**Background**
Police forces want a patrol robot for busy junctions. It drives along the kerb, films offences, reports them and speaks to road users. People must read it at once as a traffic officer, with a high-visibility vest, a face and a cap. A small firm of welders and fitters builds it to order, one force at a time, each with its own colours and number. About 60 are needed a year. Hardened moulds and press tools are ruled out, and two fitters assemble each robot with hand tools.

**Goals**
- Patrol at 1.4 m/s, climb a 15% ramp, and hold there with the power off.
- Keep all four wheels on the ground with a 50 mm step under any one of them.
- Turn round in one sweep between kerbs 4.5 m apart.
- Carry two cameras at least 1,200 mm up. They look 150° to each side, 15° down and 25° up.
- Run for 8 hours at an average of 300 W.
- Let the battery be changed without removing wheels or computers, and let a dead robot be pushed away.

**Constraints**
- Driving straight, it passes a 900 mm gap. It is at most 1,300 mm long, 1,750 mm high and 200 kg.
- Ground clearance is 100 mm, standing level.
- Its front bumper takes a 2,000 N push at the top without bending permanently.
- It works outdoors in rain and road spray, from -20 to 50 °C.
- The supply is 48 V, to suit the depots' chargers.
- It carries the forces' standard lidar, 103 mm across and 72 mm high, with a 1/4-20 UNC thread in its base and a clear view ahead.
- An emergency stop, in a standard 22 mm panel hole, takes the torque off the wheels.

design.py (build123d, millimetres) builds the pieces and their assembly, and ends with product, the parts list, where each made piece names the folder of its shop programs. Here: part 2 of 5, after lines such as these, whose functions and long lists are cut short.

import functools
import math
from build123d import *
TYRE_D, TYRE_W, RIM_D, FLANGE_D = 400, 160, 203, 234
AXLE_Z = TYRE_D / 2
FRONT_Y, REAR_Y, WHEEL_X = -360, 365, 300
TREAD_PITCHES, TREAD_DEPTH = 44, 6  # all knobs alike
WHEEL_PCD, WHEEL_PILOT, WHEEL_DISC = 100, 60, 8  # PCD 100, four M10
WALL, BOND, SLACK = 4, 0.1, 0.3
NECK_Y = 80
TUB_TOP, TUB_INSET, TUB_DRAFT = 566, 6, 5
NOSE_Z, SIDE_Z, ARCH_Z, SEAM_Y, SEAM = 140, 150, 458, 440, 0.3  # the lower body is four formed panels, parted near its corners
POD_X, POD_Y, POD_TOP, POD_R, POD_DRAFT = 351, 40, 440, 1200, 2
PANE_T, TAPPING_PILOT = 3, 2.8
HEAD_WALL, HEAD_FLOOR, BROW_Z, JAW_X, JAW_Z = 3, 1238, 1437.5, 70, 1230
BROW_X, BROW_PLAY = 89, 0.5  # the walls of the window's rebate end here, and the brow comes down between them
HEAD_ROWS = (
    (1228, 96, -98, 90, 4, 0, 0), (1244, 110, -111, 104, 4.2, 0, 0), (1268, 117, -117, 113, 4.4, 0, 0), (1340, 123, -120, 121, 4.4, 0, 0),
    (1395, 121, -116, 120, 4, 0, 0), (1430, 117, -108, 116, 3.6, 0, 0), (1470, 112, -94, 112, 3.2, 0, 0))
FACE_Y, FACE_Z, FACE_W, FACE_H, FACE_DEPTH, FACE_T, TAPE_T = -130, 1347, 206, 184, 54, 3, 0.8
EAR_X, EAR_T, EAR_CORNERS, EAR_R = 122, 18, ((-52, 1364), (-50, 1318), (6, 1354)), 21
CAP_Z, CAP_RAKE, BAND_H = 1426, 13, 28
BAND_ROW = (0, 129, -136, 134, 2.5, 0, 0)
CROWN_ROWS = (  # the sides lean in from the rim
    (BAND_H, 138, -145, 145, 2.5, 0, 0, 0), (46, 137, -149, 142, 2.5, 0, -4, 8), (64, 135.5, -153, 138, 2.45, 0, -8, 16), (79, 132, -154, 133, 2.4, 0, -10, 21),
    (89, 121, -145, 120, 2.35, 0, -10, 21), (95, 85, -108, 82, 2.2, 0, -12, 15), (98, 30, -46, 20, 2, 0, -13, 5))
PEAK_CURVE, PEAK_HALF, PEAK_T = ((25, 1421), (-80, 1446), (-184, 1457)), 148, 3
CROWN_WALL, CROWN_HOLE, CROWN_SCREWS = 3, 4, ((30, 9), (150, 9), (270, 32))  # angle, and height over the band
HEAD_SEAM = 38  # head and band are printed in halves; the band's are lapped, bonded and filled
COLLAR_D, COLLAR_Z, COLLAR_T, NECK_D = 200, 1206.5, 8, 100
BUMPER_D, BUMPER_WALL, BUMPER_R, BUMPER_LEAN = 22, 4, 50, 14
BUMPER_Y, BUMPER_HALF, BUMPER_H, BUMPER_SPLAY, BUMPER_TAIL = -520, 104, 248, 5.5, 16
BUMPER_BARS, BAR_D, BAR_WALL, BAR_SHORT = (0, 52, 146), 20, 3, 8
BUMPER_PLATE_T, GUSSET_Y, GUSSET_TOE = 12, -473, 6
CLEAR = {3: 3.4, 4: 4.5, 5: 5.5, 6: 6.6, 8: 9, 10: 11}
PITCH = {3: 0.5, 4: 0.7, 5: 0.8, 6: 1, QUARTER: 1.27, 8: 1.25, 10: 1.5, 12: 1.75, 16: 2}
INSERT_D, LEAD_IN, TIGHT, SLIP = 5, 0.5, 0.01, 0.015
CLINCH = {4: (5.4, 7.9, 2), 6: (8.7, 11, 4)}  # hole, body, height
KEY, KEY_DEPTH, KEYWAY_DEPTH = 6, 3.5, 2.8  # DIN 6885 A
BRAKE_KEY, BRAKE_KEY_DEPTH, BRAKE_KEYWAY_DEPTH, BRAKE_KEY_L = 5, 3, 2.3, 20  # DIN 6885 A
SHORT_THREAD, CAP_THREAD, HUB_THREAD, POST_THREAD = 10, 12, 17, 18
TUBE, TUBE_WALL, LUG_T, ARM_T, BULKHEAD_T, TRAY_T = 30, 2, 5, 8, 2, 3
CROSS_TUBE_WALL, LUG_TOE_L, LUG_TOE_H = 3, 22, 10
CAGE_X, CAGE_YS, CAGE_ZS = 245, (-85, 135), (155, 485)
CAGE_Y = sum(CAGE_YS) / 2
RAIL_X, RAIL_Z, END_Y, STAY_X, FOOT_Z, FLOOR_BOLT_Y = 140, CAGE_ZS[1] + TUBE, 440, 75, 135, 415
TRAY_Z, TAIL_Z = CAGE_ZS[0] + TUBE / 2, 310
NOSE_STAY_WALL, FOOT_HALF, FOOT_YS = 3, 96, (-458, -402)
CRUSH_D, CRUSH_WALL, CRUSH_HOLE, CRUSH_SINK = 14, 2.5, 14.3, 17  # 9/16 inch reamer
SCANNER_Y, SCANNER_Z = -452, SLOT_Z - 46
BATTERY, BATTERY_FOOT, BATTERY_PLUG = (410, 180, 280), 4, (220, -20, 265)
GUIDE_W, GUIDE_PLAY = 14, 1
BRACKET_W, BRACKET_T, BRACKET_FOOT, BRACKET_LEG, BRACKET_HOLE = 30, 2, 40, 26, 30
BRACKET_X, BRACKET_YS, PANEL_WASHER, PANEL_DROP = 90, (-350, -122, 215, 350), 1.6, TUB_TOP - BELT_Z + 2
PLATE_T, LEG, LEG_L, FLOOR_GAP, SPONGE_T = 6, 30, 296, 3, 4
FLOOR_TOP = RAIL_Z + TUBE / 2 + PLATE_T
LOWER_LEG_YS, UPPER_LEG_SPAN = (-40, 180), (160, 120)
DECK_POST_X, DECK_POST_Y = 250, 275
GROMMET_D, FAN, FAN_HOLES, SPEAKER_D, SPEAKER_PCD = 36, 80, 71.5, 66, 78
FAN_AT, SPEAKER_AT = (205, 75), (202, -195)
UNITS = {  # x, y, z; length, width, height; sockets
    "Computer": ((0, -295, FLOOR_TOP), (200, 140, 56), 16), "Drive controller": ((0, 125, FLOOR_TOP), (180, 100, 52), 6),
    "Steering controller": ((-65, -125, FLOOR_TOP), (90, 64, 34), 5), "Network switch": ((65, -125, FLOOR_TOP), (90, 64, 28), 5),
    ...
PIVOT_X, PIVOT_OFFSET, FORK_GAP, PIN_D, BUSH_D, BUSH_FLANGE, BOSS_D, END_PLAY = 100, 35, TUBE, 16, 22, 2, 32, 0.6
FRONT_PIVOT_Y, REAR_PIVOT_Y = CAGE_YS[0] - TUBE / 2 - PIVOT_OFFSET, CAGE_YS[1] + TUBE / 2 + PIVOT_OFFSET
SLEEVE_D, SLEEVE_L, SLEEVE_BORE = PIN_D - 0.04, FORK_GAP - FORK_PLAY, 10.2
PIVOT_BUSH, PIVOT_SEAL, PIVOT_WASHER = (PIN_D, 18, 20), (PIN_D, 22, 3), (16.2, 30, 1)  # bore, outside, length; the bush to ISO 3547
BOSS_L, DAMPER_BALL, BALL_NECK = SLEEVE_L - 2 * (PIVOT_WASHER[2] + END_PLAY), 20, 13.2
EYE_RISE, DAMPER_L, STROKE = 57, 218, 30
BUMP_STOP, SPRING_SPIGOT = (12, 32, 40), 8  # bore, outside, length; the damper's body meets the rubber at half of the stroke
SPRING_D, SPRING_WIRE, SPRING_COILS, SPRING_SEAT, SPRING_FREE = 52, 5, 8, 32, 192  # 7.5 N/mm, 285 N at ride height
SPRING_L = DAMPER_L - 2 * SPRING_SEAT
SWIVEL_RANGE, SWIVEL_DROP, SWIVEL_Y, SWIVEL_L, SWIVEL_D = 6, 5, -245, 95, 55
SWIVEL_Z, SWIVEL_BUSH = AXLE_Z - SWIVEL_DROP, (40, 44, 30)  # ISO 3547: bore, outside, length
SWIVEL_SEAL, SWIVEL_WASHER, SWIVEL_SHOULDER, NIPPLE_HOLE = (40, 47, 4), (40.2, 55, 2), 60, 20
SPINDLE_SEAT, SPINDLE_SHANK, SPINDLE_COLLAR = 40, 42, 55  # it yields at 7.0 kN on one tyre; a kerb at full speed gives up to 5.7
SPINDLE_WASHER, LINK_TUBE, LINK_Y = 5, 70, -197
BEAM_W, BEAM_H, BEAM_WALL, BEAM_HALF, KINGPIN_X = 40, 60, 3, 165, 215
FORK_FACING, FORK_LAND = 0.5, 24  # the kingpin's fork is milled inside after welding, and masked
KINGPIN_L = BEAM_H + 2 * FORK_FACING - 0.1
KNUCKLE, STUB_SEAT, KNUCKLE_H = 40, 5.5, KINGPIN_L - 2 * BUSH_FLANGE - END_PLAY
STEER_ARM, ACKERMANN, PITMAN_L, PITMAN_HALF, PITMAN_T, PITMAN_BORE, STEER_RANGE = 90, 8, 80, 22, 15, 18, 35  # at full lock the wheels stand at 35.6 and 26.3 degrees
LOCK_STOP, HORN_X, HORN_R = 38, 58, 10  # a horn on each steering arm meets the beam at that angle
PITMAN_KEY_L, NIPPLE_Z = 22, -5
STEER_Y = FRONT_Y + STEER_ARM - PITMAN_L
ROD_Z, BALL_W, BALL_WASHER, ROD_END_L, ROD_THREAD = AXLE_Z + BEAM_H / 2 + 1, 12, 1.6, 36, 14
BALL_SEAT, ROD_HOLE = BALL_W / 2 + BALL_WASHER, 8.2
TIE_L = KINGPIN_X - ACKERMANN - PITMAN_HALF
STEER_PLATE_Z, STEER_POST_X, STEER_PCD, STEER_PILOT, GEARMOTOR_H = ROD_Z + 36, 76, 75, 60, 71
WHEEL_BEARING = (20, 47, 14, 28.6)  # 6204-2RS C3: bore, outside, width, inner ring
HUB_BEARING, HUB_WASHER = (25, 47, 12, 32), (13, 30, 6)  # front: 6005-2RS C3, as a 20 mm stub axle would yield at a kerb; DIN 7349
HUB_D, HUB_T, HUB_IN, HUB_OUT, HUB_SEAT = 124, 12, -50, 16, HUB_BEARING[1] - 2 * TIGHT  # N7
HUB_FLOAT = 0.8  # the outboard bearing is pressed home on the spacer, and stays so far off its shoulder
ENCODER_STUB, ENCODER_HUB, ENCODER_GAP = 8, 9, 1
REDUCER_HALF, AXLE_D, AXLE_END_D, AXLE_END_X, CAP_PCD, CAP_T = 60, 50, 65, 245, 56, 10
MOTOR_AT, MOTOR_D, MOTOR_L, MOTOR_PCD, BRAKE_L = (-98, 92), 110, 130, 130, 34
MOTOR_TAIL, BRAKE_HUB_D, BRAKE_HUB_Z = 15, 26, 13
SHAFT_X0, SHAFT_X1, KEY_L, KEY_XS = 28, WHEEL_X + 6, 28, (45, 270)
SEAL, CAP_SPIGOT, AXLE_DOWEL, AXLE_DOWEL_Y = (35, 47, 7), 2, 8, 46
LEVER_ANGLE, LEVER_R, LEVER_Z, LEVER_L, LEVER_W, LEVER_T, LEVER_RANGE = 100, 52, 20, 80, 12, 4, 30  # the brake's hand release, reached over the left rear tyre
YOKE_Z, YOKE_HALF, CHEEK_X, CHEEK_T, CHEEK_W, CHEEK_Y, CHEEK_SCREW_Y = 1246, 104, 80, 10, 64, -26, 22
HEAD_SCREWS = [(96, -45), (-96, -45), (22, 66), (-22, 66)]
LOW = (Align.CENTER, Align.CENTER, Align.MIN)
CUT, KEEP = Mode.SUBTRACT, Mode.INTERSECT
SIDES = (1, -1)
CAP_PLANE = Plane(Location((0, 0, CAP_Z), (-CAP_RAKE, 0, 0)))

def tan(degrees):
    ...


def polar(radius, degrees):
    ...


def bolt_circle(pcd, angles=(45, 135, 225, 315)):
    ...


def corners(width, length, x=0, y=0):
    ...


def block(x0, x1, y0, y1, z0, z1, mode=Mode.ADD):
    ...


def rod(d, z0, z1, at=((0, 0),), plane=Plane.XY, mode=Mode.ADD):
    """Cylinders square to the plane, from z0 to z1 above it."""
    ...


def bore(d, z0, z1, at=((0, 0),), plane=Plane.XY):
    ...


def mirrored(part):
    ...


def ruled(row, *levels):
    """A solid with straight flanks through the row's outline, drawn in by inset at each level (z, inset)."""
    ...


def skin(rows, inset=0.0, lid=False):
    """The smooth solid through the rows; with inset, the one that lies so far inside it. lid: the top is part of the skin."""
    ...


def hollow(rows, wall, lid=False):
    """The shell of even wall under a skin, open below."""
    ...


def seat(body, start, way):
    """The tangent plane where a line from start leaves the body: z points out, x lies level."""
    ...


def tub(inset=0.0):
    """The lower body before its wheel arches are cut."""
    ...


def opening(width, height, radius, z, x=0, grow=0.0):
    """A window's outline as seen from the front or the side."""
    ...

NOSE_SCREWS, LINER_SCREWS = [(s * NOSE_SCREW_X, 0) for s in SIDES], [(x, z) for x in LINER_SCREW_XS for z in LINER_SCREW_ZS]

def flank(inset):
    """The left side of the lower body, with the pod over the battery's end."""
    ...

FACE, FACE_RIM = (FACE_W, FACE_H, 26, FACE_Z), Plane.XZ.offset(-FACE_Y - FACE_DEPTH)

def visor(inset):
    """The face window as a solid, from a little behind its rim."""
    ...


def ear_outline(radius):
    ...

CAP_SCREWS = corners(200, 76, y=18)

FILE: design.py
@functools.cache
def head_shell():
    with BuildPart() as lands:  # floor, screw pads and the lugs under the cap
        block(-150, 150, -150, 150, HEAD_FLOOR, HEAD_FLOOR + HEAD_WALL)
        rod(14, HEAD_FLOOR, YOKE_Z, HEAD_SCREWS)
        for x, y in CAP_SCREWS:
            extrude(CAP_PLANE * opening(46, 16, 8, y, x + math.copysign(15, x)), -14)
        add(skin(HEAD_ROWS, HEAD_WALL / 2), mode=KEEP)
    with BuildPart() as shell:
        add(hollow(HEAD_ROWS, HEAD_WALL))
        with BuildSketch(Plane.XZ):  # the jaws hang lower than the chin
            Polygon(*both_sides((JAW_X - 8, HEAD_FLOOR), (JAW_X, JAW_Z), (150, JAW_Z), (150, 1500)), align=None)
        extrude(amount=150, both=True, mode=KEEP)
        split(bisect_by=CAP_PLANE, keep=Keep.BOTTOM)
        add(lands.part)
        bore(NECK_D + 1, HEAD_FLOOR, YOKE_Z)
        bore(INSERT_D, HEAD_FLOOR, YOKE_Z, HEAD_SCREWS)
        bore(INSERT_D, -14, 0, CAP_SCREWS, CAP_PLANE)
        extrude(Plane.YZ * ear_outline(EAR_R + BOND), 150, both=True, mode=CUT)
    return shell.part


def make_head_front():
    with BuildPart() as half:
        add(head_shell())
        block(-NECK_D / 2 - 0.5, NECK_D / 2 + 0.5, 0, 60, 1200, YOKE_Z, CUT)
        with BuildPart():  # the rebate that the window is bonded into
            extrude(FACE_RIM.offset(-HEAD_WALL) * opening(*FACE, grow=2), FACE_DEPTH)
            add(skin(HEAD_ROWS, HEAD_WALL / 2), mode=KEEP)
        extrude(FACE_RIM.offset(-TAPE_T) * opening(*FACE, grow=SLACK), FACE_DEPTH, mode=CUT)
        extrude(FACE_RIM.offset(-2 * HEAD_WALL) * opening(*FACE, grow=-6), FACE_DEPTH, mode=CUT)
        block(-BROW_X, BROW_X, -150, FACE_Y + FACE_DEPTH + TAPE_T, FACE_Z, 1500, CUT)
        block(-150, 150, -150, HEAD_SEAM - SEAM / 2, HEAD_FLOOR, BROW_Z, KEEP)
    return half.part


@functools.cache
def make_left_jaw():
    """Bonded under the front half, which fills the printer's bed without it"""
    with BuildPart() as jaw:
        add(head_shell())
        block(0, 150, -150, HEAD_SEAM - SEAM / 2, 1200, HEAD_FLOOR - BOND, KEEP)
    return jaw.part


def make_right_jaw():
    return mirrored(make_left_jaw())


def make_head_back():
    with BuildPart() as half:
        add(head_shell())
        block(-150, 150, HEAD_SEAM + SEAM / 2, 150, 1200, 1500, KEEP)
    return half.part


@functools.cache
def make_left_head_strip():
    """Stuck into the back half, it laps under the seam from the floor to the cap"""
    with BuildPart() as strip:
        block(0, 150, HEAD_SEAM - 5, HEAD_SEAM + 5, HEAD_FLOOR + HEAD_WALL, CAP_Z)
        split(bisect_by=CAP_PLANE, keep=Keep.BOTTOM)
        add(skin(HEAD_ROWS, HEAD_WALL - BOND), mode=KEEP)
        add(skin(HEAD_ROWS, HEAD_WALL - BOND + 2), mode=CUT)
    return strip.part


def make_right_head_strip():
    return mirrored(make_left_head_strip())


def make_ear_trim():
    with BuildPart() as trim:
        extrude(Plane.YZ * ear_outline(EAR_R), EAR_T / 2, both=True)
        fillet(trim.edges().filter_by(Axis.X, reverse=True), 3)
        extrude(Plane.YZ * ear_outline(EAR_R - 10), EAR_T, both=True, mode=CUT)
    return trim.part


def make_ear_lens():
    with BuildPart() as lens:
        extrude(Plane.YZ * ear_outline(EAR_R - 10 - BOND), EAR_T / 2, both=True)
        fillet(lens.edges().filter_by(Axis.X, reverse=True), 4)
    return lens.part


@functools.cache
def crown_screw_seats():
    return [seat(skin(CROWN_ROWS, 0, True), (0, 0, BAND_H + z), (*polar(1, a), 0)) for a, z in CROWN_SCREWS]


@functools.cache
def cap_band():
    with BuildPart() as lugs:
        for plane in crown_screw_seats():
            with Locations(Location((plane.origin.X, plane.origin.Y, BAND_H), (0, 0, math.degrees(math.atan2(plane.z_dir.Y, plane.z_dir.X))))):
                Box(44, 16, plane.origin.Z - BAND_H + 7, align=LOW)
        add(skin(CROWN_ROWS, CROWN_WALL + 0.03, True), mode=KEEP)
    with BuildPart() as brow:  # the head's wall above the face, in the shade of the peak
        block(-150, 150, -150, 0, BROW_Z + BOND, 1500)
        block(BROW_PLAY - BROW_X, BROW_X - BROW_PLAY, -150, 0, FACE_Z, 1500)
        add(hollow(HEAD_ROWS, HEAD_WALL), mode=KEEP)
        split(bisect_by=CAP_PLANE.offset(1), keep=Keep.BOTTOM)
        add(visor(-SEAM), mode=CUT)  # it follows the window's top, which sheds water forwards
    with BuildPart() as band:
        add(ruled(BAND_ROW, (0, 0), (BAND_H - 2, 0)))
        add(ruled(CROWN_ROWS[0], (-2, SLACK), (0, SLACK)))  # the crown's rim stands on this ledge
        add(ruled(CROWN_ROWS[0], (0, CROWN_WALL + 0.6), (5, CROWN_WALL + 2.4)))  # and round this lip
        add(ruled(BAND_ROW, (3, 3), (BAND_H + 6, 3)), mode=CUT)
        add(lugs.part)
        extrude(opening(184, 190, 45, 0), 3, mode=CUT)
        add(CAP_PLANE.location.inverse() * brow.part)
        bore(CLEAR[4], 0, 3, CAP_SCREWS)
        for plane in crown_screw_seats():
            bore(TAPPING_PILOT, -18, 0, plane=plane)
    return band.part


def band_half(y0, y1):
    with BuildPart() as half:
        add(cap_band())
        block(-150, 150, y0, y1, -BAND_H, 80, KEEP)
    return half.part


def make_front_cap_band():
    return band_half(-160, HEAD_SEAM - BOND)


def make_rear_cap_band():
    with BuildPart() as half:
        for y, inset in ((HEAD_SEAM - 10, 3 + BOND), (HEAD_SEAM, 2)):  # tongues that are bonded inside the front half
            with BuildPart():
                add(ruled(BAND_ROW, (3 + BOND, inset), (BAND_H + 4, inset)))
                block(-150, 150, y, HEAD_SEAM + 8, 0, 60, KEEP)
        add(ruled(BAND_ROW, (0, 5), (60, 5)), mode=CUT)
        add(band_half(HEAD_SEAM, 160))
    return half.part


def make_cap_crown():
    with BuildPart() as crown:
        add(hollow(CROWN_ROWS, CROWN_WALL, lid=True))
        for plane in crown_screw_seats():
            bore(CROWN_HOLE, -8, 2, plane=plane)
    return crown.part


def make_cap_peak():
    with BuildPart() as peak:
        with BuildSketch(Plane.YZ):
            with BuildLine():
                under = ThreePointArc(*PEAK_CURVE)
                over = ThreePointArc(*((y, z + PEAK_T) for y, z in PEAK_CURVE))
                Line(under @ 0, over @ 0)
                Line(under @ 1, over @ 1)
            make_face()
        extrude(amount=PEAK_HALF + 5, both=True)
        add(ruled((0, PEAK_HALF, PEAK_CURVE[2][0] + 2, 50, 2.6, 0, -50), (1400, 0), (1480, 0)), mode=KEEP)
        add(CAP_PLANE * ruled(BAND_ROW, (-30, -BOND), (30, -BOND)), mode=CUT)
    return peak.part


# ---------------------------------------------------------------- stock forms

def plate(points, thickness, radius, *holes):
    """A flat piece with rounded corners; holes: (diameter, places)."""
    with BuildPart() as flat:
        with BuildSketch() as outline:
            Polygon(*points, align=None)
            if radius:
                fillet(outline.vertices(), radius)
        extrude(amount=thickness, dir=(0, 0, 1))
        for d, places in holes:
            bore(d, 0, thickness, places)
    return flat.part


def both_sides(*points):
    return [*points, *((-x, y) for x, y in reversed(points))]


def link(thickness, r0, r1, end, *holes):
    """A flat link from a round end at the origin to a round end at end."""
    far = math.hypot(*end)
    way, spread = math.degrees(math.atan2(end[1], end[0])), math.degrees(math.acos((r0 - r1) / far))
    near_arc = [polar(r0, way + a) for a in (spread, 180, -spread)]
    far_arc = [Vector(end) + Vector(polar(r1, way + a)) for a in (-spread, 0, spread)]
    with BuildPart() as flat:
        with BuildSketch():
            with BuildLine():
                ThreePointArc(*near_arc)
                Line(near_arc[2], far_arc[0])
                ThreePointArc(*far_arc)
                Line(far_arc[2], near_arc[0])
            make_face()
        extrude(amount=thickness, dir=(0, 0, 1))
        for d, places in holes:
            bore(d, 0, thickness, places)
    return flat.part


def box_tube(length, width=TUBE, height=TUBE, wall=TUBE_WALL):
    with BuildPart() as tube:
        with BuildSketch():
            RectangleRounded(width, height, wall + 1)
            RectangleRounded(width - 2 * wall, height - 2 * wall, 1, mode=CUT)
        extrude(amount=length / 2, both=True)
    return tube.part


def contour(start, *steps, inside=False):
    """Points (r, z) along steps (diameter, up to z), with a lead-in on each outer corner."""
    points, way = [], 1 if inside else -1
    for k, (d, end) in enumerate(steps):
        proud = [d > 0 and (not 0 <= j < len(steps) or way * (steps[j][0] - d) >= 2 * LEAD_IN) for j in (k - 1, k + 1)]
        points += [(d / 2 + way * LEAD_IN, start), (d / 2, start + LEAD_IN)] if proud[0] else [(d / 2, start)]
        points += [(d / 2, end - LEAD_IN), (d / 2 + way * LEAD_IN, end)] if proud[1] else [(d / 2, end)]
        start = end
    return [p for p, q in zip(points, [None, *points]) if p != q]


def turned(outside, inside=None):
    """A round piece about z; outside and inside are (start, (diameter, up to z), ...)."""
    skin_points = contour(*outside)
    core = contour(*inside, inside=True) if inside else [(0, skin_points[0][1]), (0, skin_points[-1][1])]
    with BuildPart() as round_piece:
        with BuildSketch(Plane.XZ):
            Polygon(*skin_points, *core[::-1], align=None)
        revolve(axis=Axis.Z)
    return round_piece.part


def sleeve(inner, outer, length):
    with BuildPart() as tube:
        rod(outer, 0, length)
        bore(inner, 0, length)
    return tube.part


def keyway(d, z0, z1, width=KEY, depth=KEYWAY_DEPTH):
    block(0, d / 2 + depth, -width / 2, width / 2, z0, z1, CUT)


# ---------------------------------------------------------------- frame

RAIL_HOLES = (-FLOOR_BOLT_Y, *LOWER_LEG_YS, FLOOR_BOLT_Y)
BUMPER_SCREWS = both_sides((45, FOOT_YS[0] + 13), (STAY_X, FOOT_YS[1] - 12))
BATTERY_SCREWS = corners(BATTERY[0] + 22, BATTERY[1] - 40, y=CAGE_Y)[:2]
BATTERY_FOOT_W = BATTERY[1] - 18
SCANNER_SCREWS = [(s * 18, SCANNER_Y) for s in SIDES]


def make_cross_tube():
    return box_tube(2 * CAGE_X + TUBE, wall=CROSS_TUBE_WALL)


def make_sill():
    return box_tube(CAGE_YS[1] - CAGE_YS[0] - TUBE)


def make_post():
    return box_tube(CAGE_ZS[1] - CAGE_ZS[0] - TUBE)


def make_rail():
    with BuildPart() as rail:
        add(box_tube(2 * END_Y + TUBE))
        for s in SIDES:  # the crush tubes are welded into these chamfers, and dressed flush
            with Locations(*(Plane((0, s * TUBE / 2, z), z_dir=(0, s, 0)) for z in RAIL_HOLES)):
                CounterSinkHole(CRUSH_HOLE / 2, CRUSH_SINK / 2, TUBE / 2, 90)
    return rail.part


def make_crush_tube():
    return sleeve(CRUSH_D - 2 * CRUSH_WALL, CRUSH_D, TUBE)


def make_end_tube():
    return box_tube(2 * RAIL_X - TUBE)


NOSE_STAY_L, TAIL_STAY_L = (RAIL_Z - TUBE / 2 - z - ARM_T for z in (FOOT_Z, TAIL_Z))


def make_nose_stay():
    return box_tube(NOSE_STAY_L, wall=NOSE_STAY_WALL)


def make_nose_strap():
    """Stands between the nose stays, leaning with the nose, and takes its two screws."""
    half = STAY_X - TUBE / 2
    return plate(both_sides((half, -10), (half, 10)), LUG_T, 0, (4, NOSE_SCREWS))


def make_tail_stay():
    return box_tube(TAIL_STAY_L)


def bracket_place(body, start, way):
    """A bracket's place on a plate at start's height, with its leg on the panel's inside: y points at the panel."""
    wall = seat(body, start, way)
    out = Vector(wall.z_dir.X, wall.z_dir.Y).normalized()
    return Location(wall.origin - out * 0.15, (0, 0, math.degrees(math.atan2(-out.X, out.Y))))


@functools.cache
def bracket_places():
    """Nose (3), tail (3)."""
    return [bracket_place(tub(WALL), (x, 0, z), (0, way, 0)) for way, foot in ((-1, FOOT_Z), (1, TAIL_Z))
            for x, z in ((BRACKET_X, FLOOR_TOP), (-BRACKET_X, FLOOR_TOP), (0, foot + ARM_T))]


# The side panels are the doors of the battery bay. Their brackets lie under the floor and under the tray, so that with five screws out
# a panel drops clear of the deck's skirt and comes away, while deck, torso and wheels stay on.
@functools.cache
def side_bracket_places():
    """Left (4), right (4)."""
    return [bracket_place(tub(WALL), (0, y, FLOOR_TOP - PLATE_T), (s, 0, 0)) * Rot(0, 180, 0) for s in SIDES for y in BRACKET_YS]


@functools.cache
def sill_bracket_places():
    x = bracket_place(flank(WALL), (0, POD_Y, TRAY_Z - BRACKET_T), (1, 0, 0)).position.X
    return [Location((s * x, POD_Y, TRAY_Z - BRACKET_T), (0, 0, -90 * s)) for s in SIDES]


def bracket_holes(places, z):
    return [tuple((place * Pos(0, -BRACKET_HOLE)).position)[:2] for place in places if abs(place.position.Z - z) < 1]


def side_nuts():
    return bracket_holes(side_bracket_places(), FLOOR_TOP - PLATE_T)


def sill_threads():
    return bracket_holes(sill_bracket_places(), TRAY_Z - BRACKET_T)


def make_foot_plate():
    return plate(both_sides(*((FOOT_HALF, y) for y in FOOT_YS)), ARM_T, 3, (8, BUMPER_SCREWS), (CLEAR[5], bracket_holes(bracket_places(), FOOT_Z + ARM_T)))


def make_tail_plate():
    return plate(both_sides((FOOT_HALF, END_Y - 20), (FOOT_HALF, END_Y + 26)), ARM_T, 3, (CLEAR[5], bracket_holes(bracket_places(), TAIL_Z + ARM_T)))


def make_battery_tray():
    (y0, y1), gap = CAGE_YS, TUBE / 2 + 2
    outline = both_sides((CAGE_X - gap, y0 - 10), (CAGE_X - gap, y0 + gap), (CAGE_X + 10, y0 + gap), (322, POD_Y - 22), (322, POD_Y + 22),
                         (CAGE_X + 10, y1 - gap - 25), (CAGE_X + 10, y1 - gap), (CAGE_X - gap, y1 - gap), (CAGE_X - gap, y1 + 10))
    return plate(outline, TRAY_T, 3, (CLINCH[6][0], BATTERY_SCREWS), (4, sill_threads()), (90, [(x, CAGE_Y) for x in (-130, 0, 130)]))


def make_battery_guide():
    """Lies on the tray along the pack, with a lead-in at the left."""
    end = BATTERY[0] / 2
    return plate([(10 - end, 0), (end - 20, 0), (end + 15, 8), (end + 15, GUIDE_W), (10 - end, GUIDE_W)], LUG_T, 2)


def make_battery_stop():
    """A bridge at the tray's far end: the pack's foot slides under it."""
    half, slot, top = BATTERY[1] / 2 + GUIDE_W, BATTERY_FOOT_W / 2 + GUIDE_PLAY, BATTERY_FOOT + 0.4
    return plate(both_sides((slot, top), (slot, 0), (half, 0), (half, 16), (half - 8, 24)), LUG_T, 0)


def make_bulkhead():
    return plate(both_sides((CAGE_X + 8, TRAY_Z - 6), (CAGE_X + 8, CAGE_ZS[1] + 8)), BULKHEAD_T, 5, (TAPPING_PILOT, both_sides(*LINER_SCREWS)))


def make_pivot_lug():
    """Its toe is welded under the cross tube, and leads the pivot's pull into the tube's lower wall."""
    step, nose = TRAY_Z - AXLE_Z, PIVOT_OFFSET + 17
    toe = [(x, step - TUBE - drop) for x, drop in ((0, 0), (-LUG_TOE_L, 0), (-LUG_TOE_L, LUG_T), (0, LUG_TOE_H), (10, LUG_TOE_H))]
    outline = [*toe, (nose, -10), (nose, 12), (10, 50), (BULKHEAD_T, 50), (BULKHEAD_T, step - 7), (0, step - 7)]
    return plate(outline, LUG_T, 0, (CLEAR[10] - 0.5, [(PIVOT_OFFSET, 0)]))


def damper_lug(reach, foot):
    with BuildPart() as lug:
        with BuildSketch() as outline:
            Polygon(*both_sides((foot / 2, -reach), (15, 16)), align=None)
            fillet(outline.vertices().group_by(Axis.Y)[-1], 13)
        extrude(amount=LUG_T)
        bore(CLEAR[10] - 0.5, 0, LUG_T)
    return lug.part


def make_upper_damper_lug():
    return damper_lug(RAIL_Z + 8 - AXLE_Z - EYE_RISE - DAMPER_L, 56)


def make_scanner_shelf():
    half = STAY_X - TUBE / 2
    return plate(both_sides((half, SCANNER_Y - 24), (half, SCANNER_Y + 26)), TRAY_T, 2, (CLEAR[4], SCANNER_SCREWS))


def angle_bracket(lean, hole):
    """A foot on z = 0 and a leg that leans out with the panel."""
    (dy, dz), inner = polar(1, 90 - lean), BRACKET_T * tan(45 - lean / 2)
    tip = Vector(dy, dz) * BRACKET_LEG
    with BuildPart() as bracket:
        with BuildSketch(Plane.YZ) as section:
            Polygon((-BRACKET_FOOT, 0), (0, 0), tip, tip + Vector(-dz, dy) * BRACKET_T, (-inner, BRACKET_T), (-BRACKET_FOOT, BRACKET_T), align=None)
            fillet(section.vertices().sort_by_distance((0, 0))[0], 2 * BRACKET_T)
            fillet(section.vertices().sort_by_distance((-inner, BRACKET_T))[0], BRACKET_T)
        extrude(amount=BRACKET_W / 2, both=True)
        bore(hole, 0, BRACKET_T, [(0, -BRACKET_HOLE)])
    return bracket.part


def make_panel_bracket():
    return angle_bracket(TUB_DRAFT, CLINCH[4][0])


def make_side_bracket():
    return angle_bracket(-TUB_DRAFT, CLEAR[6])


def make_sill_bracket():
    return angle_bracket(POD_DRAFT, CLEAR[6])


# ---------------------------------------------------------------- bumper

BUMPER_PLACE = Location((0, BUMPER_Y, FOOT_Z - LUG_T / 2), (90 + BUMPER_LEAN, 0, 0))


def bumper_half(height):
    return BUMPER_HALF + height * tan(BUMPER_SPLAY)


def make_bumper_hoop():
    with BuildPart() as hoop:
        with BuildLine() as path:
            FilletPolyline(*both_sides(*((bumper_half(v), v) for v in (-BUMPER_TAIL, BUMPER_H))), radius=BUMPER_R)
        with BuildSketch(Plane(path.wire() @ 0, z_dir=path.wire() % 0)):
            Circle(BUMPER_D / 2)
            Circle(BUMPER_D / 2 - BUMPER_WALL, mode=CUT)
        sweep()
    return hoop.part


def bumper_bar(height):
    """A cross bar, notched at both ends to sit on the hoop."""
    half = bumper_half(height)
    with BuildPart() as bar:
        rod(BAR_D, BAR_SHORT - half, half - BAR_SHORT, plane=Plane.YZ)
        bore(BAR_D - 2 * BAR_WALL, -half, half, plane=Plane.YZ)
        for s in SIDES:
            bore(BUMPER_D, -20, 20, plane=Plane((s * half, 0, 0), z_dir=(s * tan(BUMPER_SPLAY), 1, 0)))
    return bar.part


def make_bottom_bumper_bar():
    return bumper_bar(BUMPER_BARS[0])


def make_middle_bumper_bar():
    return bumper_bar(BUMPER_BARS[1])


def make_top_bumper_bar():
    return bumper_bar(BUMPER_BARS[2])


def make_tube_plug():
    with BuildPart() as plug:
        rod(BUMPER_D, 0, 4)
        fillet(plug.edges().sort_by(Axis.Z)[-1], 3)
        rod(BUMPER_D - 2 * BUMPER_WALL + 0.6, -12, 0)
    return plug.part


def make_bumper_plate():
    """Welded to the bottom bar, with a wing behind each leg of the hoop for its gusset."""
    front, wing = BUMPER_Y + BAR_D / 2, BUMPER_HALF + 12
    outline = both_sides((BUMPER_HALF - 14, front), (BUMPER_HALF - 6, front + 6), (wing, front + 6), (wing, FOOT_YS[0]), (FOOT_HALF, FOOT_YS[1] + 5))
    return plate(outline, BUMPER_PLATE_T, 3, (CLEAR[8], BUMPER_SCREWS), (14, bracket_holes(bracket_places(), FOOT_Z + ARM_T)))


def make_bumper_gusset():
    """The foot of a leg: it stands on the plate, and backs the leg up to the middle bar. Its outline is"""
    top = (BUMPER_PLACE * Pos(0, BUMPER_BARS[1], -BUMPER_D / 2)).position
    heel = top.Y + (top.Z - FOOT_Z) * tan(BUMPER_LEAN)
    return plate([(heel, FOOT_Z), (GUSSET_Y, FOOT_Z), (GUSSET_Y, FOOT_Z + GUSSET_TOE), (top.Y + GUSSET_TOE, top.Z), (top.Y, top.Z)], ARM_T, 0)


# ---------------------------------------------------------------- suspension

def sealed_bore(start, length, bush, seal):
    """The steps of a bush's seat, with a seal's seat at each end."""
    return start, (seal[1], start + seal[2]), (bush[1], start + length - seal[2]), (seal[1], start + length)


BOSS = (-BOSS_L / 2, (BOSS_D, BOSS_L / 2)), sealed_bore(-BOSS_L / 2, BOSS_L, PIVOT_BUSH, PIVOT_SEAL)
BUSH = (-11, (BUSH_D + 0.05, 0), (29, BUSH_FLANGE)), (-11, (PIN_D, BUSH_FLANGE))
PIVOT_SLEEVE = (-SLEEVE_L / 2, (SLEEVE_D, SLEEVE_L / 2)), (-SLEEVE_L / 2, (SLEEVE_BORE, SLEEVE_L / 2))


def make_pivot_boss():
    return turned(*BOSS)


@functools.cache
def make_bush():
    return turned(*BUSH)


def make_pivot_sleeve():
    return turned(*PIVOT_SLEEVE)


def make_wrapped_bush(bore_d, seat_d, length):
    return sleeve(bore_d, seat_d + 0.05, length)


def make_lip_seal(shaft_d, seat_d, width):
    """Its lip presses on the shaft and points outward: grit stays out, and old grease can leave."""
    shaft, rim = shaft_d / 2, seat_d / 2 + 0.15
    with BuildPart() as seal:
        with BuildSketch(Plane.XZ):
            Polygon((shaft + 0.6, -width), (rim, -width), (rim, 0), (rim - 1.2, 0), (rim - 1.2, 1 - width), (shaft + 1.2, 1 - width), (shaft + 0.4, -0.3), (shaft - 0.2, -0.6), align=None)
        revolve(axis=Axis.Z)
    return seal.part


def make_spring():
    return sleeve(SPRING_D - 2 * SPRING_WIRE, SPRING_D, SPRING_L)


def damper_eye(z):
    rod(28, -6.2, 6.2, [(0, z)], Plane.YZ)
    add(Plane.YZ.location * Pos(0, z) * Solid.make_sphere(DAMPER_BALL / 2 + 0.05), mode=CUT)


def make_damper_ball():
    with BuildPart() as ball:
        Sphere(DAMPER_BALL / 2)
        rod(BALL_NECK, -SLEEVE_L / 2, SLEEVE_L / 2)
        bore(10.05, -SLEEVE_L, SLEEVE_L)
    return ball.part

def make_damper_body():
    with BuildPart() as body:
        rod(32, 95, DAMPER_L - SPRING_SEAT)
        rod(SPRING_D - 2 * SPRING_WIRE - 1, DAMPER_L - SPRING_SEAT - SPRING_SPIGOT, DAMPER_L - SPRING_SEAT)
        rod(SPRING_D + 4, DAMPER_L - SPRING_SEAT, DAMPER_L - SPRING_SEAT + 6)
        rod(12, DAMPER_L - SPRING_SEAT, DAMPER_L - 11)
        damper_eye(DAMPER_L)
        bore(26, 131 - STROKE, 141 + STROKE)
        bore(12.1, 95, 110)
    return body.part


def make_damper_rod():
    with BuildPart() as piston:
        rod(12, 11, SPRING_SEAT)
        damper_eye(0)
        rod(SPRING_D + 4, SPRING_SEAT - 6, SPRING_SEAT)
        rod(SPRING_D - 2 * SPRING_WIRE - 1, SPRING_SEAT, SPRING_SEAT + SPRING_SPIGOT)
        rod(12, SPRING_SEAT, 131)
        rod(25.9, 131, 141)
    return piston.part


def swing(arm, stroke):
    """The angles about x of an arm of that reach (along y), and of its dampers, when it has shortened them by stroke."""
    low, high = -15, 15
    for _ in range(40):
        angle = (low + high) / 2
        strut = Vector(0, arm, EYE_RISE).rotate(Axis.X, angle) - Vector(0, arm, EYE_RISE + DAMPER_L)
        low, high = (angle, high) if (DAMPER_L - strut.length < stroke) == (arm > 0) else (low, angle)
    return [math.trunc(a * 100) / 100 for a in (angle, math.degrees(math.atan2(strut.Y, -strut.Z)))]


# ---------------------------------------------------------------- front axle and steering

STUB_ROOT = KINGPIN_X + KNUCKLE / 2 - WHEEL_X
STUB = ((STUB_ROOT - 5, (19.9, STUB_ROOT), (30, HUB_IN), (HUB_BEARING[0] - SLIP, HUB_OUT - 1), (12, HUB_OUT + 22)),)
KINGPIN_TOP = BEAM_H / 2 + ARM_T
KINGPIN = (-KINGPIN_L / 2, (PIN_D - 0.08, KINGPIN_L / 2)), (-KINGPIN_L / 2, (SLEEVE_BORE, KINGPIN_L / 2))
FRONT_HUB = ((HUB_IN, (62, -HUB_T), (HUB_D, 0), (WHEEL_PILOT - 0.1, HUB_OUT)),
             (HUB_IN, (HUB_SEAT, HUB_IN + HUB_BEARING[2]), (42, HUB_OUT - HUB_BEARING[2] - HUB_FLOAT), (HUB_SEAT, HUB_OUT)))
SPACER_L = HUB_OUT - HUB_IN - 2 * HUB_BEARING[2]
HUB_SPACER = (0, (31, SPACER_L)), (0, (25.5, SPACER_L))
WHEEL_BOLTS = bolt_circle(WHEEL_PCD)
TIE_HALF, TIE_THREAD = TIE_L / 2 - ROD_END_L + ROD_THREAD, 24
TIE_ROD = ((-TIE_HALF, (8, TIE_THREAD - TIE_HALF), (12, TIE_HALF - TIE_THREAD), (8, TIE_HALF)),)
STEER_POST_L = STEER_PLATE_Z - AXLE_Z - BEAM_H / 2
STEER_POST = ((0, (20, STEER_POST_L)),)
STEER_POSTS = [(s * STEER_POST_X, FRONT_Y - STEER_Y) for s in SIDES]
PITMAN_PINS = [(s * PITMAN_HALF, PITMAN_L) for s in SIDES]
PITMAN_BACK, PITMAN_R = 20, 12
PITMAN_OUTLINE = both_sides((21, -PITMAN_BACK), (PITMAN_HALF + 14, PITMAN_L + 13))
# Spindle and housing are drawn along z, at the robot's y. The nut seats on the spindle's shoulder, and leaves the housing its end play.
SPINDLE_FACE, SPINDLE_END, LINK_FRONT = SWIVEL_Y - SWIVEL_WASHER[2] - 0.1, SWIVEL_Y + SWIVEL_L + SWIVEL_WASHER[2] + END_PLAY / 2, LINK_Y - LINK_TUBE / 2
SPINDLE = ((FRONT_Y - BEAM_W / 2 - 4, (SPINDLE_SEAT - 0.1, FRONT_Y + BEAM_W / 2), (SPINDLE_SHANK, SWIVEL_Y - 10), (SPINDLE_COLLAR, SPINDLE_FACE),
            (SWIVEL_BUSH[0] - 0.05, SPINDLE_END), (16, SPINDLE_END + 28)),)
SWIVEL_HOUSING = (SWIVEL_Y, (SWIVEL_SHOULDER, LINK_FRONT), (SWIVEL_D - 0.1, SWIVEL_Y + SWIVEL_L)), sealed_bore(SWIVEL_Y, SWIVEL_L, SWIVEL_BUSH, SWIVEL_SEAL)
LINK_L = 2 * PIVOT_X - ARM_T


def make_axle_beam():
    with BuildPart() as beam:
        add(box_tube(2 * BEAM_HALF, BEAM_H, BEAM_W, BEAM_WALL))
        bore(SPINDLE_SEAT, -BEAM_W, BEAM_W, [(SWIVEL_DROP, 0)], Plane.XZ)
    return beam.part


def make_swivel_spindle():
    return turned(*SPINDLE)


def make_swivel_housing():
    """Its nipple feeds the room between the two bushes, and is reached through the link tube's underside."""
    with BuildPart() as housing:
        add(turned(*SWIVEL_HOUSING))
        bore(6, 0, SWIVEL_D, [(LINK_Y, 0)], Plane.ZX)
    return housing.part


def make_link_tube():
    with BuildPart() as tube:
        add(box_tube(LINK_L, LINK_TUBE, LINK_TUBE, BEAM_WALL))
        bore(SWIVEL_D, -LINK_TUBE, LINK_TUBE, plane=Plane.XZ)
        bore(NIPPLE_HOLE, 0, LINK_TUBE, plane=Plane.YZ)
    return tube.part


def make_front_arm():
    """Closes the link tube's end, and reaches on under the tie rod to the beam, whose swivel it stops."""
    reach, front, edge = FRONT_PIVOT_Y - FRONT_Y, LINK_FRONT - FRONT_Y, LINK_TUBE / 2 + 6
    stop = -SWIVEL_DROP - (BEAM_H / 2 - SWIVEL_DROP) / polar(1, SWIVEL_RANGE)[0] - (PIVOT_X + ARM_T / 2) * tan(SWIVEL_RANGE)
    upper = [(reach + 25, edge - SWIVEL_DROP), (front - 8, edge - SWIVEL_DROP), (front - 30, -6), (BEAM_W, stop), (-BEAM_W / 2, stop)]
    lower = [(-BEAM_W / 2, stop - 20), (BEAM_W, stop - 24), (front + LINK_TUBE + 6, -edge - SWIVEL_DROP), (reach + 25, -20)]
    return plate(upper + lower, ARM_T, 8, (BOSS_D + 0.2, [(reach, 0)]))


def kingpin_lug_blank():
    with BuildPart() as lug:
        with BuildSketch() as outline:
            with Locations((22, 0)):
                Rectangle(KINGPIN_X + 22 - PIVOT_X - 12, BEAM_W, align=(Align.MAX, Align.CENTER))
            fillet(outline.vertices().group_by(Axis.X)[-1], 18)
        extrude(amount=ARM_T)
    return lug.part


def make_kingpin_lug():
    with BuildPart() as lug:
        add(kingpin_lug_blank())
        block(-FORK_LAND, FORK_LAND, -BEAM_W, BEAM_W, 0, FORK_FACING, CUT)
        bore(SLEEVE_BORE, 0, ARM_T)
    return lug.part


def make_front_damper_lug():
    return damper_lug(EYE_RISE - KINGPIN_TOP, BEAM_W - 2)


def make_knuckle():
    with BuildPart() as knuckle:
        Box(KNUCKLE, KNUCKLE, KNUCKLE_H)
        bore(BUSH_D, -KNUCKLE_H, KNUCKLE_H)
        chamfer(knuckle.edges().filter_by(GeomType.CIRCLE), LEAD_IN)
        bore(20, KNUCKLE / 2 - STUB_SEAT, KNUCKLE, plane=Plane.YZ)
        bore(6, 0, KNUCKLE, [(0, NIPPLE_Z)], Plane.XZ)
    return knuckle.part


def make_stub_axle():
    return turned(*STUB)


def make_steering_arm():
    horn = Vector(-HORN_X, BEAM_W / 2 + HORN_R).rotate(Axis.Z, -LOCK_STOP)
    with BuildPart() as arm:
        add(link(ARM_T, 14, 13, (-ACKERMANN, STEER_ARM), (ROD_HOLE, [(-ACKERMANN, STEER_ARM)])))
        add(Pos(horn) * link(ARM_T, HORN_R, HORN_R, (2 * HORN_R, 0)))
        block(-30, 30, -30, KNUCKLE / 2, 0, ARM_T, CUT)
    return arm.part


def make_kingpin():
    """A hardened sleeve: the bolt clamps the fork on it, and the knuckle keeps its end play."""
    return turned(*KINGPIN)


def make_grease_nipple():
    with BuildPart() as nipple:
        rod(6, -5.5, 0)
        hexagon(7, 0, 3)
        rod(4.8, 3, 5)
        rod(6.5, 5, 9)
        fillet(nipple.edges().sort_by(Axis.Z)[-1], 2)
    return nipple.part


def make_front_hub():
    with BuildPart() as hub:
        add(turned(*FRONT_HUB))
        bore(10, -HUB_T, 0, WHEEL_BOLTS)
    return hub.part


def make_hub_spacer():
    return turned(*HUB_SPACER)


def make_tie_rod():
    return turned(*TIE_ROD)


def core(thread):
    return round(thread - PITCH[thread] + 0.01, 1)


def drilled(d, depth, at=((0, 0),), plane=Plane.XY):
    """Blind holes into the face that the plane lies on, with the drill's point."""
    bore(d, -depth, 0, at, plane)
    add([Solid.make_cone(d / 2, 0, d / 2 / tan(59), Plane(plane.location * Location((x, y, -depth), (180, 0, 0)))) for x, y in at], mode=CUT)


def tapped(d, depth, at=((0, 0),), plane=Plane.XY):
    bore(d, -depth, 0, at, plane)
    drilled(core(d), depth + 3 * PITCH[d], at, plane)


def make_steering_post():
    with BuildPart() as post:
        add(turned(*STEER_POST))
        tapped(8, POST_THREAD, plane=Plane.XY.offset(STEER_POST_L))
    return post.part


def make_steering_plate():
    x, y = STEER_POSTS[0]
    outline = both_sides((42, -44), (x + 13, y - 14), (x + 13, y + 14), (42, 44))
    return plate(outline, LUG_T, 8, (STEER_PILOT + 0.3, [(0, 0)]), (CLEAR[6], bolt_circle(STEER_PCD)), (CLEAR[8], STEER_POSTS))


def make_pitman_arm():
    with BuildPart() as arm:
        add(plate(PITMAN_OUTLINE, PITMAN_T, PITMAN_R, (PITMAN_BORE, [(0, 0)]), (ROD_HOLE, PITMAN_PINS)))
        keyway(PITMAN_BORE, 0, PITMAN_T)
        bore(5, 0, PITMAN_BACK, [(0, PITMAN_T / 2)], Plane.XZ)
    return arm.part


def make_steering_gearmotor():
    """A size 40 worm reducer with its motor; it stands on z = 0, output down. Its wheel slips on the output at 70 N m, or 930 N on one tyre.
    The worm, drawn as part of the case, has a hexagon socket in its free end, in the front face."""
    with BuildPart() as case:
        with BuildSketch():
            with Locations((7, 0)):
                RectangleRounded(114, 100, 16)
        extrude(amount=GEARMOTOR_H)
        rod(STEER_PILOT, -3, 0)
        rod(60, -56, -50, [(40, 40)], Plane.XZ)
        rod(78, -190, -56, [(40, 40)], Plane.XZ)
        rod(14, 70, 86, [(40, 170)])
        bore(PITMAN_BORE + 0.1, -3, GEARMOTOR_H)
        bore(30, 30, 41)
        bore(6, 0, 12, bolt_circle(STEER_PCD))
        bore(4, GEARMOTOR_H - 10, GEARMOTOR_H, bolt_circle(52, (0, 180)))
        with BuildSketch(Plane.XZ.offset(38)):
            with Locations((40, 40)):
                RegularPolygon(3, 6, major_radius=False)
        extrude(amount=12, mode=CUT)
    return case.part


def keyseat(d, z, length, width=KEY, depth=KEY_DEPTH):
    extrude(Plane.YZ.offset(d / 2 - depth) * opening(width, length, width / 2, z), width, mode=CUT)


STEER_DROP = STEER_PLATE_Z + LUG_T - ROD_Z - BALL_SEAT


def encoder_stub(z):
    rod(ENCODER_STUB - 0.03, z, z + ENCODER_HUB - 3)


def make_steering_output():
    with BuildPart() as shaft:
        rod(PITMAN_BORE - 0.03, -STEER_DROP - 5.5, GEARMOTOR_H + 1)
        encoder_stub(GEARMOTOR_H + 1)
        rod(29.8, 30.1, 40.9)
        keyseat(PITMAN_BORE, PITMAN_T / 2 - STEER_DROP, PITMAN_KEY_L)
    return shaft.part


def make_encoder():
    with BuildPart() as encoder:
        rod(62, 0, 4)
        rod(40, 0, 22)
        bore(CLEAR[4], 0, 4, bolt_circle(52, (0, 180)))
        bore(19, 0, 1 + ENCODER_HUB + ENCODER_GAP)
    return encoder.part


def make_encoder_magnet():
    with BuildPart() as hub:
        rod(15, 0, ENCODER_HUB)
        bore(ENCODER_STUB, 0, ENCODER_HUB - 2.5)
    return hub.part


def make_rod_end():
    with BuildPart() as eye:
        rod(24, -4.5, 4.5)
        rod(8.5, 8, 15, plane=Plane.YZ)
        rod(13, 15, ROD_END_L, plane=Plane.YZ)
        Sphere(7.95, mode=CUT)
        bore(8, ROD_END_L - 17, ROD_END_L, plane=Plane.YZ)
    return eye.part


def make_rod_end_ball():
    with BuildPart() as ball:
        Sphere(7.9)
        Box(20, 20, BALL_W, mode=KEEP)
        bore(8.05, -BALL_W, BALL_W)
    return ball.part


# ---------------------------------------------------------------- rear axle

AXLE_BOLTS, AXLE_FLANGE = corners(60, 86), both_sides((43, -56), (43, 56))
CAP_BOLTS = bolt_circle(CAP_PCD)
SEAT_X = AXLE_END_X - CAP_SPIGOT - WHEEL_BEARING[2]
AXLE_TUBE = (REDUCER_HALF - 4, (AXLE_D - 0.05, SEAT_X - 9), (AXLE_END_D, AXLE_END_X)), (REDUCER_HALF - 4, (40, SEAT_X), (WHEEL_BEARING[1], AXLE_END_X))
BEARING_CAP = (-CAP_SPIGOT, (WHEEL_BEARING[1] - 0.04, 0), (AXLE_END_D + 1, CAP_T)), (-CAP_SPIGOT, (41, CAP_T - SEAL[2]), (SEAL[1], CAP_T))
HALF_SHAFT = ((SHAFT_X0, (19.96, REDUCER_HALF + 4), (25, SEAT_X), (WHEEL_BEARING[0] + TIGHT, AXLE_END_X - CAP_SPIGOT), (19.96, SHAFT_X1)),)
HUB_NOSE = AXLE_END_X - CAP_SPIGOT - WHEEL_X
REAR_HUB = (HUB_NOSE, (28, HUB_NOSE + 1.5), (SEAL[0], HUB_NOSE + CAP_SPIGOT + CAP_T + 2), (45, -HUB_T), (HUB_D, 0), (WHEEL_PILOT - 0.1, WHEEL_DISC)), (HUB_NOSE, (20, WHEEL_DISC))
MOTOR_BOLTS = bolt_circle(MOTOR_PCD, (0, 90, 180, 270))


def make_axle_tube():
    with BuildPart() as tube:
        add(turned(*AXLE_TUBE))
        tapped(4, CAP_THREAD, CAP_BOLTS, Plane.XY.offset(AXLE_END_X))
    return tube.part


def axle_flange_blank(thickness):
    return plate(AXLE_FLANGE, thickness, 13, (AXLE_D + 0.15, [(0, 0)]), (CLEAR[8], AXLE_BOLTS))


def make_axle_flange():
    """Faced after welding; its dowel clocks each half axle to the reducer, and so brings both pivots into line."""
    with BuildPart() as flange:
        add(axle_flange_blank(ARM_T))
        bore(AXLE_DOWEL, 0, ARM_T, [(0, AXLE_DOWEL_Y)])
    return flange.part


def make_rear_arm():
    pivot = (REAR_PIVOT_Y - REAR_Y, 0)
    return link(ARM_T, 36, 25, pivot, (AXLE_D + 0.15, [(0, 0)]), (BOSS_D + 0.2, [pivot]))


def make_rear_damper_lug():
    return link(LUG_T, 33, 16, (0, EYE_RISE), (AXLE_D + 0.15, [(0, 0)]), (CLEAR[10] - 0.5, [(0, EYE_RISE)]))


def make_bearing_cap():
    with BuildPart() as cap:
        add(turned(*BEARING_CAP))
        bore(CLEAR[4], 0, CAP_T, CAP_BOLTS)
    return cap.part


def make_half_shaft():
    with BuildPart() as shaft:
        add(turned(*HALF_SHAFT))
        for x in KEY_XS:
            keyseat(20, x, KEY_L)
        tapped(10, HUB_THREAD, plane=Plane.XY.offset(SHAFT_X1))
    return shaft.part


def make_rear_hub():
    with BuildPart() as hub:
        add(turned(*REAR_HUB))
        keyway(20, HUB_NOSE, WHEEL_DISC)
        bore(10, -HUB_T, 0, WHEEL_BOLTS)
    return hub.part


def make_hub_plate():
    return plate(both_sides((18, -18), (18, 18)), LUG_T, 10, (CLEAR[10], [(0, 0)]))


def make_key(length, width=KEY):
    with BuildPart() as key:
        extrude(Plane.YZ * opening(width, length, width / 2, 0), width)
    return key.part


def make_reducer_case():
    """The transaxle's gear case, about the axle (z); the motor's face is z = 0."""
    bolts = [(MOTOR_AT[0] + x, MOTOR_AT[1] + y) for x, y in MOTOR_BOLTS]
    with BuildPart() as case:
        add(Pos(0, 0, -36) * link(36, 76, 73, MOTOR_AT))
        rod(150, 0, 34)
        add(Pos(0, 0, -REDUCER_HALF) * plate(AXLE_FLANGE, 2 * REDUCER_HALF, 13))
        bore(142, -30, -14.8)
        bore(132, -30, -14.8, [MOTOR_AT])
        bore(70, 14.8, 30)
        bore(35.1, -REDUCER_HALF, REDUCER_HALF)
        bore(70, -3, 0, [MOTOR_AT])
        bore(25.1, -15, 0, [MOTOR_AT])
        bore(6, -12, 0, bolts)
        for s in SIDES:
            bore(AXLE_D, *sorted((s * (REDUCER_HALF - 5), s * REDUCER_HALF)))
            bore(8, *sorted((s * (REDUCER_HALF - 16), s * REDUCER_HALF)), AXLE_BOLTS)
            bore(AXLE_DOWEL - 2 * TIGHT, *sorted((s * (REDUCER_HALF - 12), s * REDUCER_HALF)), [(0, s * AXLE_DOWEL_Y)])
    return case.part


def side_gear(d):
    with BuildPart() as gear:
        rod(d, 15, 29.8)
        rod(35, 0.2, REDUCER_HALF)
        bore(20, SHAFT_X0 - 2, REDUCER_HALF)
        keyway(20, SHAFT_X0 - 2, REDUCER_HALF)
    return gear.part


def make_reducer_input():
    with BuildPart() as gear:
        rod(2 * math.hypot(*MOTOR_AT) - 141, -29.8, -15)
        rod(25, -15, -4)
        with BuildSketch(Plane.XY.offset(-26)):
            Circle(7)
            Rectangle(12, 14, mode=KEEP)
        extrude(amount=22, mode=CUT)
    return gear.part


def make_motor_stator():
    with BuildPart() as motor:
        with BuildSketch():
            RectangleRounded(MOTOR_D + 2, MOTOR_D + 2, 14, rotation=45)
        extrude(amount=8)
        rod(MOTOR_D, 0, MOTOR_L)
        rod(69.95, -2.5, 0)
        rod(18, -65, -40, [(-18, 100)], Plane.XZ)
        bore(CLEAR[6], 0, 8, MOTOR_BOLTS)
        bore(MOTOR_TAIL + 0.1, -3, MOTOR_L)
        bore(61, 25, 105)
        bore(4, MOTOR_L - 10, MOTOR_L, bolt_circle(98))
    return motor.part


def make_motor_rotor():
    with BuildPart() as rotor:
        with BuildSketch(Plane.XY.offset(-25)):
            Circle(7)
            Rectangle(12, 14, mode=KEEP)
        extrude(amount=22)
        rod(MOTOR_TAIL, -3, MOTOR_L + BRAKE_L + 1)
        keyseat(MOTOR_TAIL, MOTOR_L + BRAKE_HUB_Z, BRAKE_KEY_L, BRAKE_KEY, BRAKE_KEY_DEPTH)
        encoder_stub(MOTOR_L + BRAKE_L + 1)
        rod(60, 25.1, 104.9)
    return rotor.part


LEVER_PLACE = Location((*polar(LEVER_R, LEVER_ANGLE), LEVER_Z), (0, 0, LEVER_ANGLE))


def make_brake_lever():
    return link(LEVER_T, LEVER_W / 2, LEVER_W / 2, (LEVER_L, 0), (6.1, [(0, 0)]))


def brake_disc_blank(play):
    reach = BRAKE_KEY_L / 2 + play
    with BuildPart() as disc:
        rod(BRAKE_HUB_D + 2 * play, BRAKE_HUB_Z - reach, BRAKE_HUB_Z + reach)
        rod(70 + 2 * play, 5 - play, 11 + play)
    return disc.part


def make_brake_disc():
    """The brake's hub and friction disc, keyed to the motor's tail."""
    with BuildPart() as disc:
        add(brake_disc_blank(0))
        bore(MOTOR_TAIL, 0, BRAKE_L)
        keyway(MOTOR_TAIL, 0, BRAKE_L, BRAKE_KEY, BRAKE_KEYWAY_DEPTH)
    return disc.part


def make_motor_brake():
    with BuildPart() as gate:  # the lever's way, from braked to released
        for angle in (0, LEVER_RANGE):
            add(Location((0, 0, -0.1), (0, 0, angle)) * link(LEVER_T + 0.2, LEVER_W / 2 + 0.05, LEVER_W / 2 + 0.05, (LEVER_L, 0), (6, [(0, 0)])))
    with BuildPart() as brake:
        rod(108, 0, 4)
        rod(86, 0, BRAKE_L)
        rod(30, -5, LEVER_T + 5, plane=Plane(LEVER_PLACE))
        add(LEVER_PLACE * gate.part, mode=CUT)
        add(brake_disc_blank(0.2), mode=CUT)
        bore(BRAKE_HUB_D - 2, 0, BRAKE_HUB_Z)
        bore(MOTOR_TAIL + 0.2, 0, BRAKE_L)
        bore(CLEAR[4], 0, 4, bolt_circle(98))
        bore(4, BRAKE_L - 10, BRAKE_L, bolt_circle(52, (0, 180)))
    return brake.part


# ---------------------------------------------------------------- wheels

def make_tyre():
    crown = [(TYRE_D / 2 - TREAD_DEPTH - drop, w) for drop, w in ((26, 76), (13, 68), (6.5, 50), (2.5, 30), (0.5, 10))]
    crown += [(r, -w) for r, w in crown[::-1]]
    with BuildPart() as knob:
        with BuildSketch(Plane.XY.offset(-2)):
            Polygon((-12, -8), (7, -8), (12, 0), (7, 8), (-12, 8), (-8, 0), align=None)
        extrude(amount=TREAD_DEPTH + 2)
    with BuildPart() as tyre:
        with BuildSketch(Plane.XZ):
            with BuildLine():
                Polyline(*crown)
                for s in SIDES:
                    ThreePointArc((FLANGE_D / 2, s * 62), (150, s * TYRE_W / 2), (crown[0][0], s * crown[0][1]))
                Polyline((FLANGE_D / 2, 62), (RIM_D / 2, 62), (RIM_D / 2, 52), (122, 54), (150, 72), (172, 63), (185, 20),
                         (185, -20), (172, -63), (150, -72), (122, -54), (RIM_D / 2, -52), (RIM_D / 2, -62), (FLANGE_D / 2, -62))
            make_face()
        revolve(axis=Axis.Z)
        knobs = []
        for row, ((r0, w0), (r1, w1)) in enumerate(zip(crown[1:-2], crown[2:])):
            land = Plane(((r0 + r1) / 2, 0, (w0 + w1) / 2), (0, 1, 0), (w0 - w1, 0, r1 - r0))
            knobs += [Rot(0, 0, (k + row % 2 / 2) * 360 / TREAD_PITCHES) * land.location * knob.part for k in range(TREAD_PITCHES)]
        add(knobs, clean=False)
    return tyre.part


def make_rim():
    well, lip = RIM_D / 2, FLANGE_D / 2
    with BuildPart() as rim:
        with BuildSketch():
            with PolarLocations(0, 6):  # six forked spokes
                Polygon((28, -4), (59, -4), (97, -23), (98, -15), (68, 0), (98, 15), (97, 23), (59, 4), (28, 4), align=None)
        extrude(amount=70)
        with BuildSketch(Plane.XZ):
            Polygon((20, 4), (62, 4), (well, 42), (well, 62), (60, 56), (20, 42), align=None)
        revolve(axis=Axis.Z, mode=KEEP)
        with BuildSketch(Plane.XZ):
            edge = [(well, 62), (lip, 62), (lip, 68), (lip - 7, 69), (well - 2, 65), (well - 6, 54)]
            Polygon(*edge, *((r, -w) for r, w in edge[::-1]), align=None)
            Polygon((0, 0), (65, 0), (65, WHEEL_DISC), (35, WHEEL_DISC), (34, 46), (26, 54), (0, 55), align=None)
        revolve(axis=Axis.Z)
        bore(WHEEL_PILOT, 0, 42)
        bore(CLEAR[10], 0, WHEEL_DISC, WHEEL_BOLTS)
        rod(8, 0, 28, plane=Plane((0, well - 4, 36), z_dir=(0, -1, 1.5)))  # valve
    return rim.part


# ---------------------------------------------------------------- floor, mast and electrics

LOWER_LEGS = [(s * RAIL_X, y) for s in SIDES for y in LOWER_LEG_YS]
UPPER_LEGS = corners(*UPPER_LEG_SPAN, y=NECK_Y)
FLOOR_BOLTS = corners(2 * RAIL_X, 2 * FLOOR_BOLT_Y)
DECK_POSTS = [(s * DECK_POST_X, y) for y in (-DECK_POST_Y, DECK_POST_Y) for s in SIDES]
FANS, SPEAKERS = ([(s * x, y) for s in SIDES] for x, y in (FAN_AT, SPEAKER_AT))
FAN_SCREWS = [(x + s * FAN_HOLES / 2, y + s * FAN_HOLES / 2) for x, y in FANS for s in SIDES]
SPEAKER_SCREWS = [(x, y + s * SPEAKER_PCD / 2) for x, y in SPEAKERS for s in SIDES]
LEG_CORE, LEG_THREAD = 6.8, 20


def unit_holes(name):
    length, width, _ = UNITS[name][1]
    return corners(length + 14, width - 20) if length > 150 else [(s * (length / 2 + 7), 0) for s in SIDES]
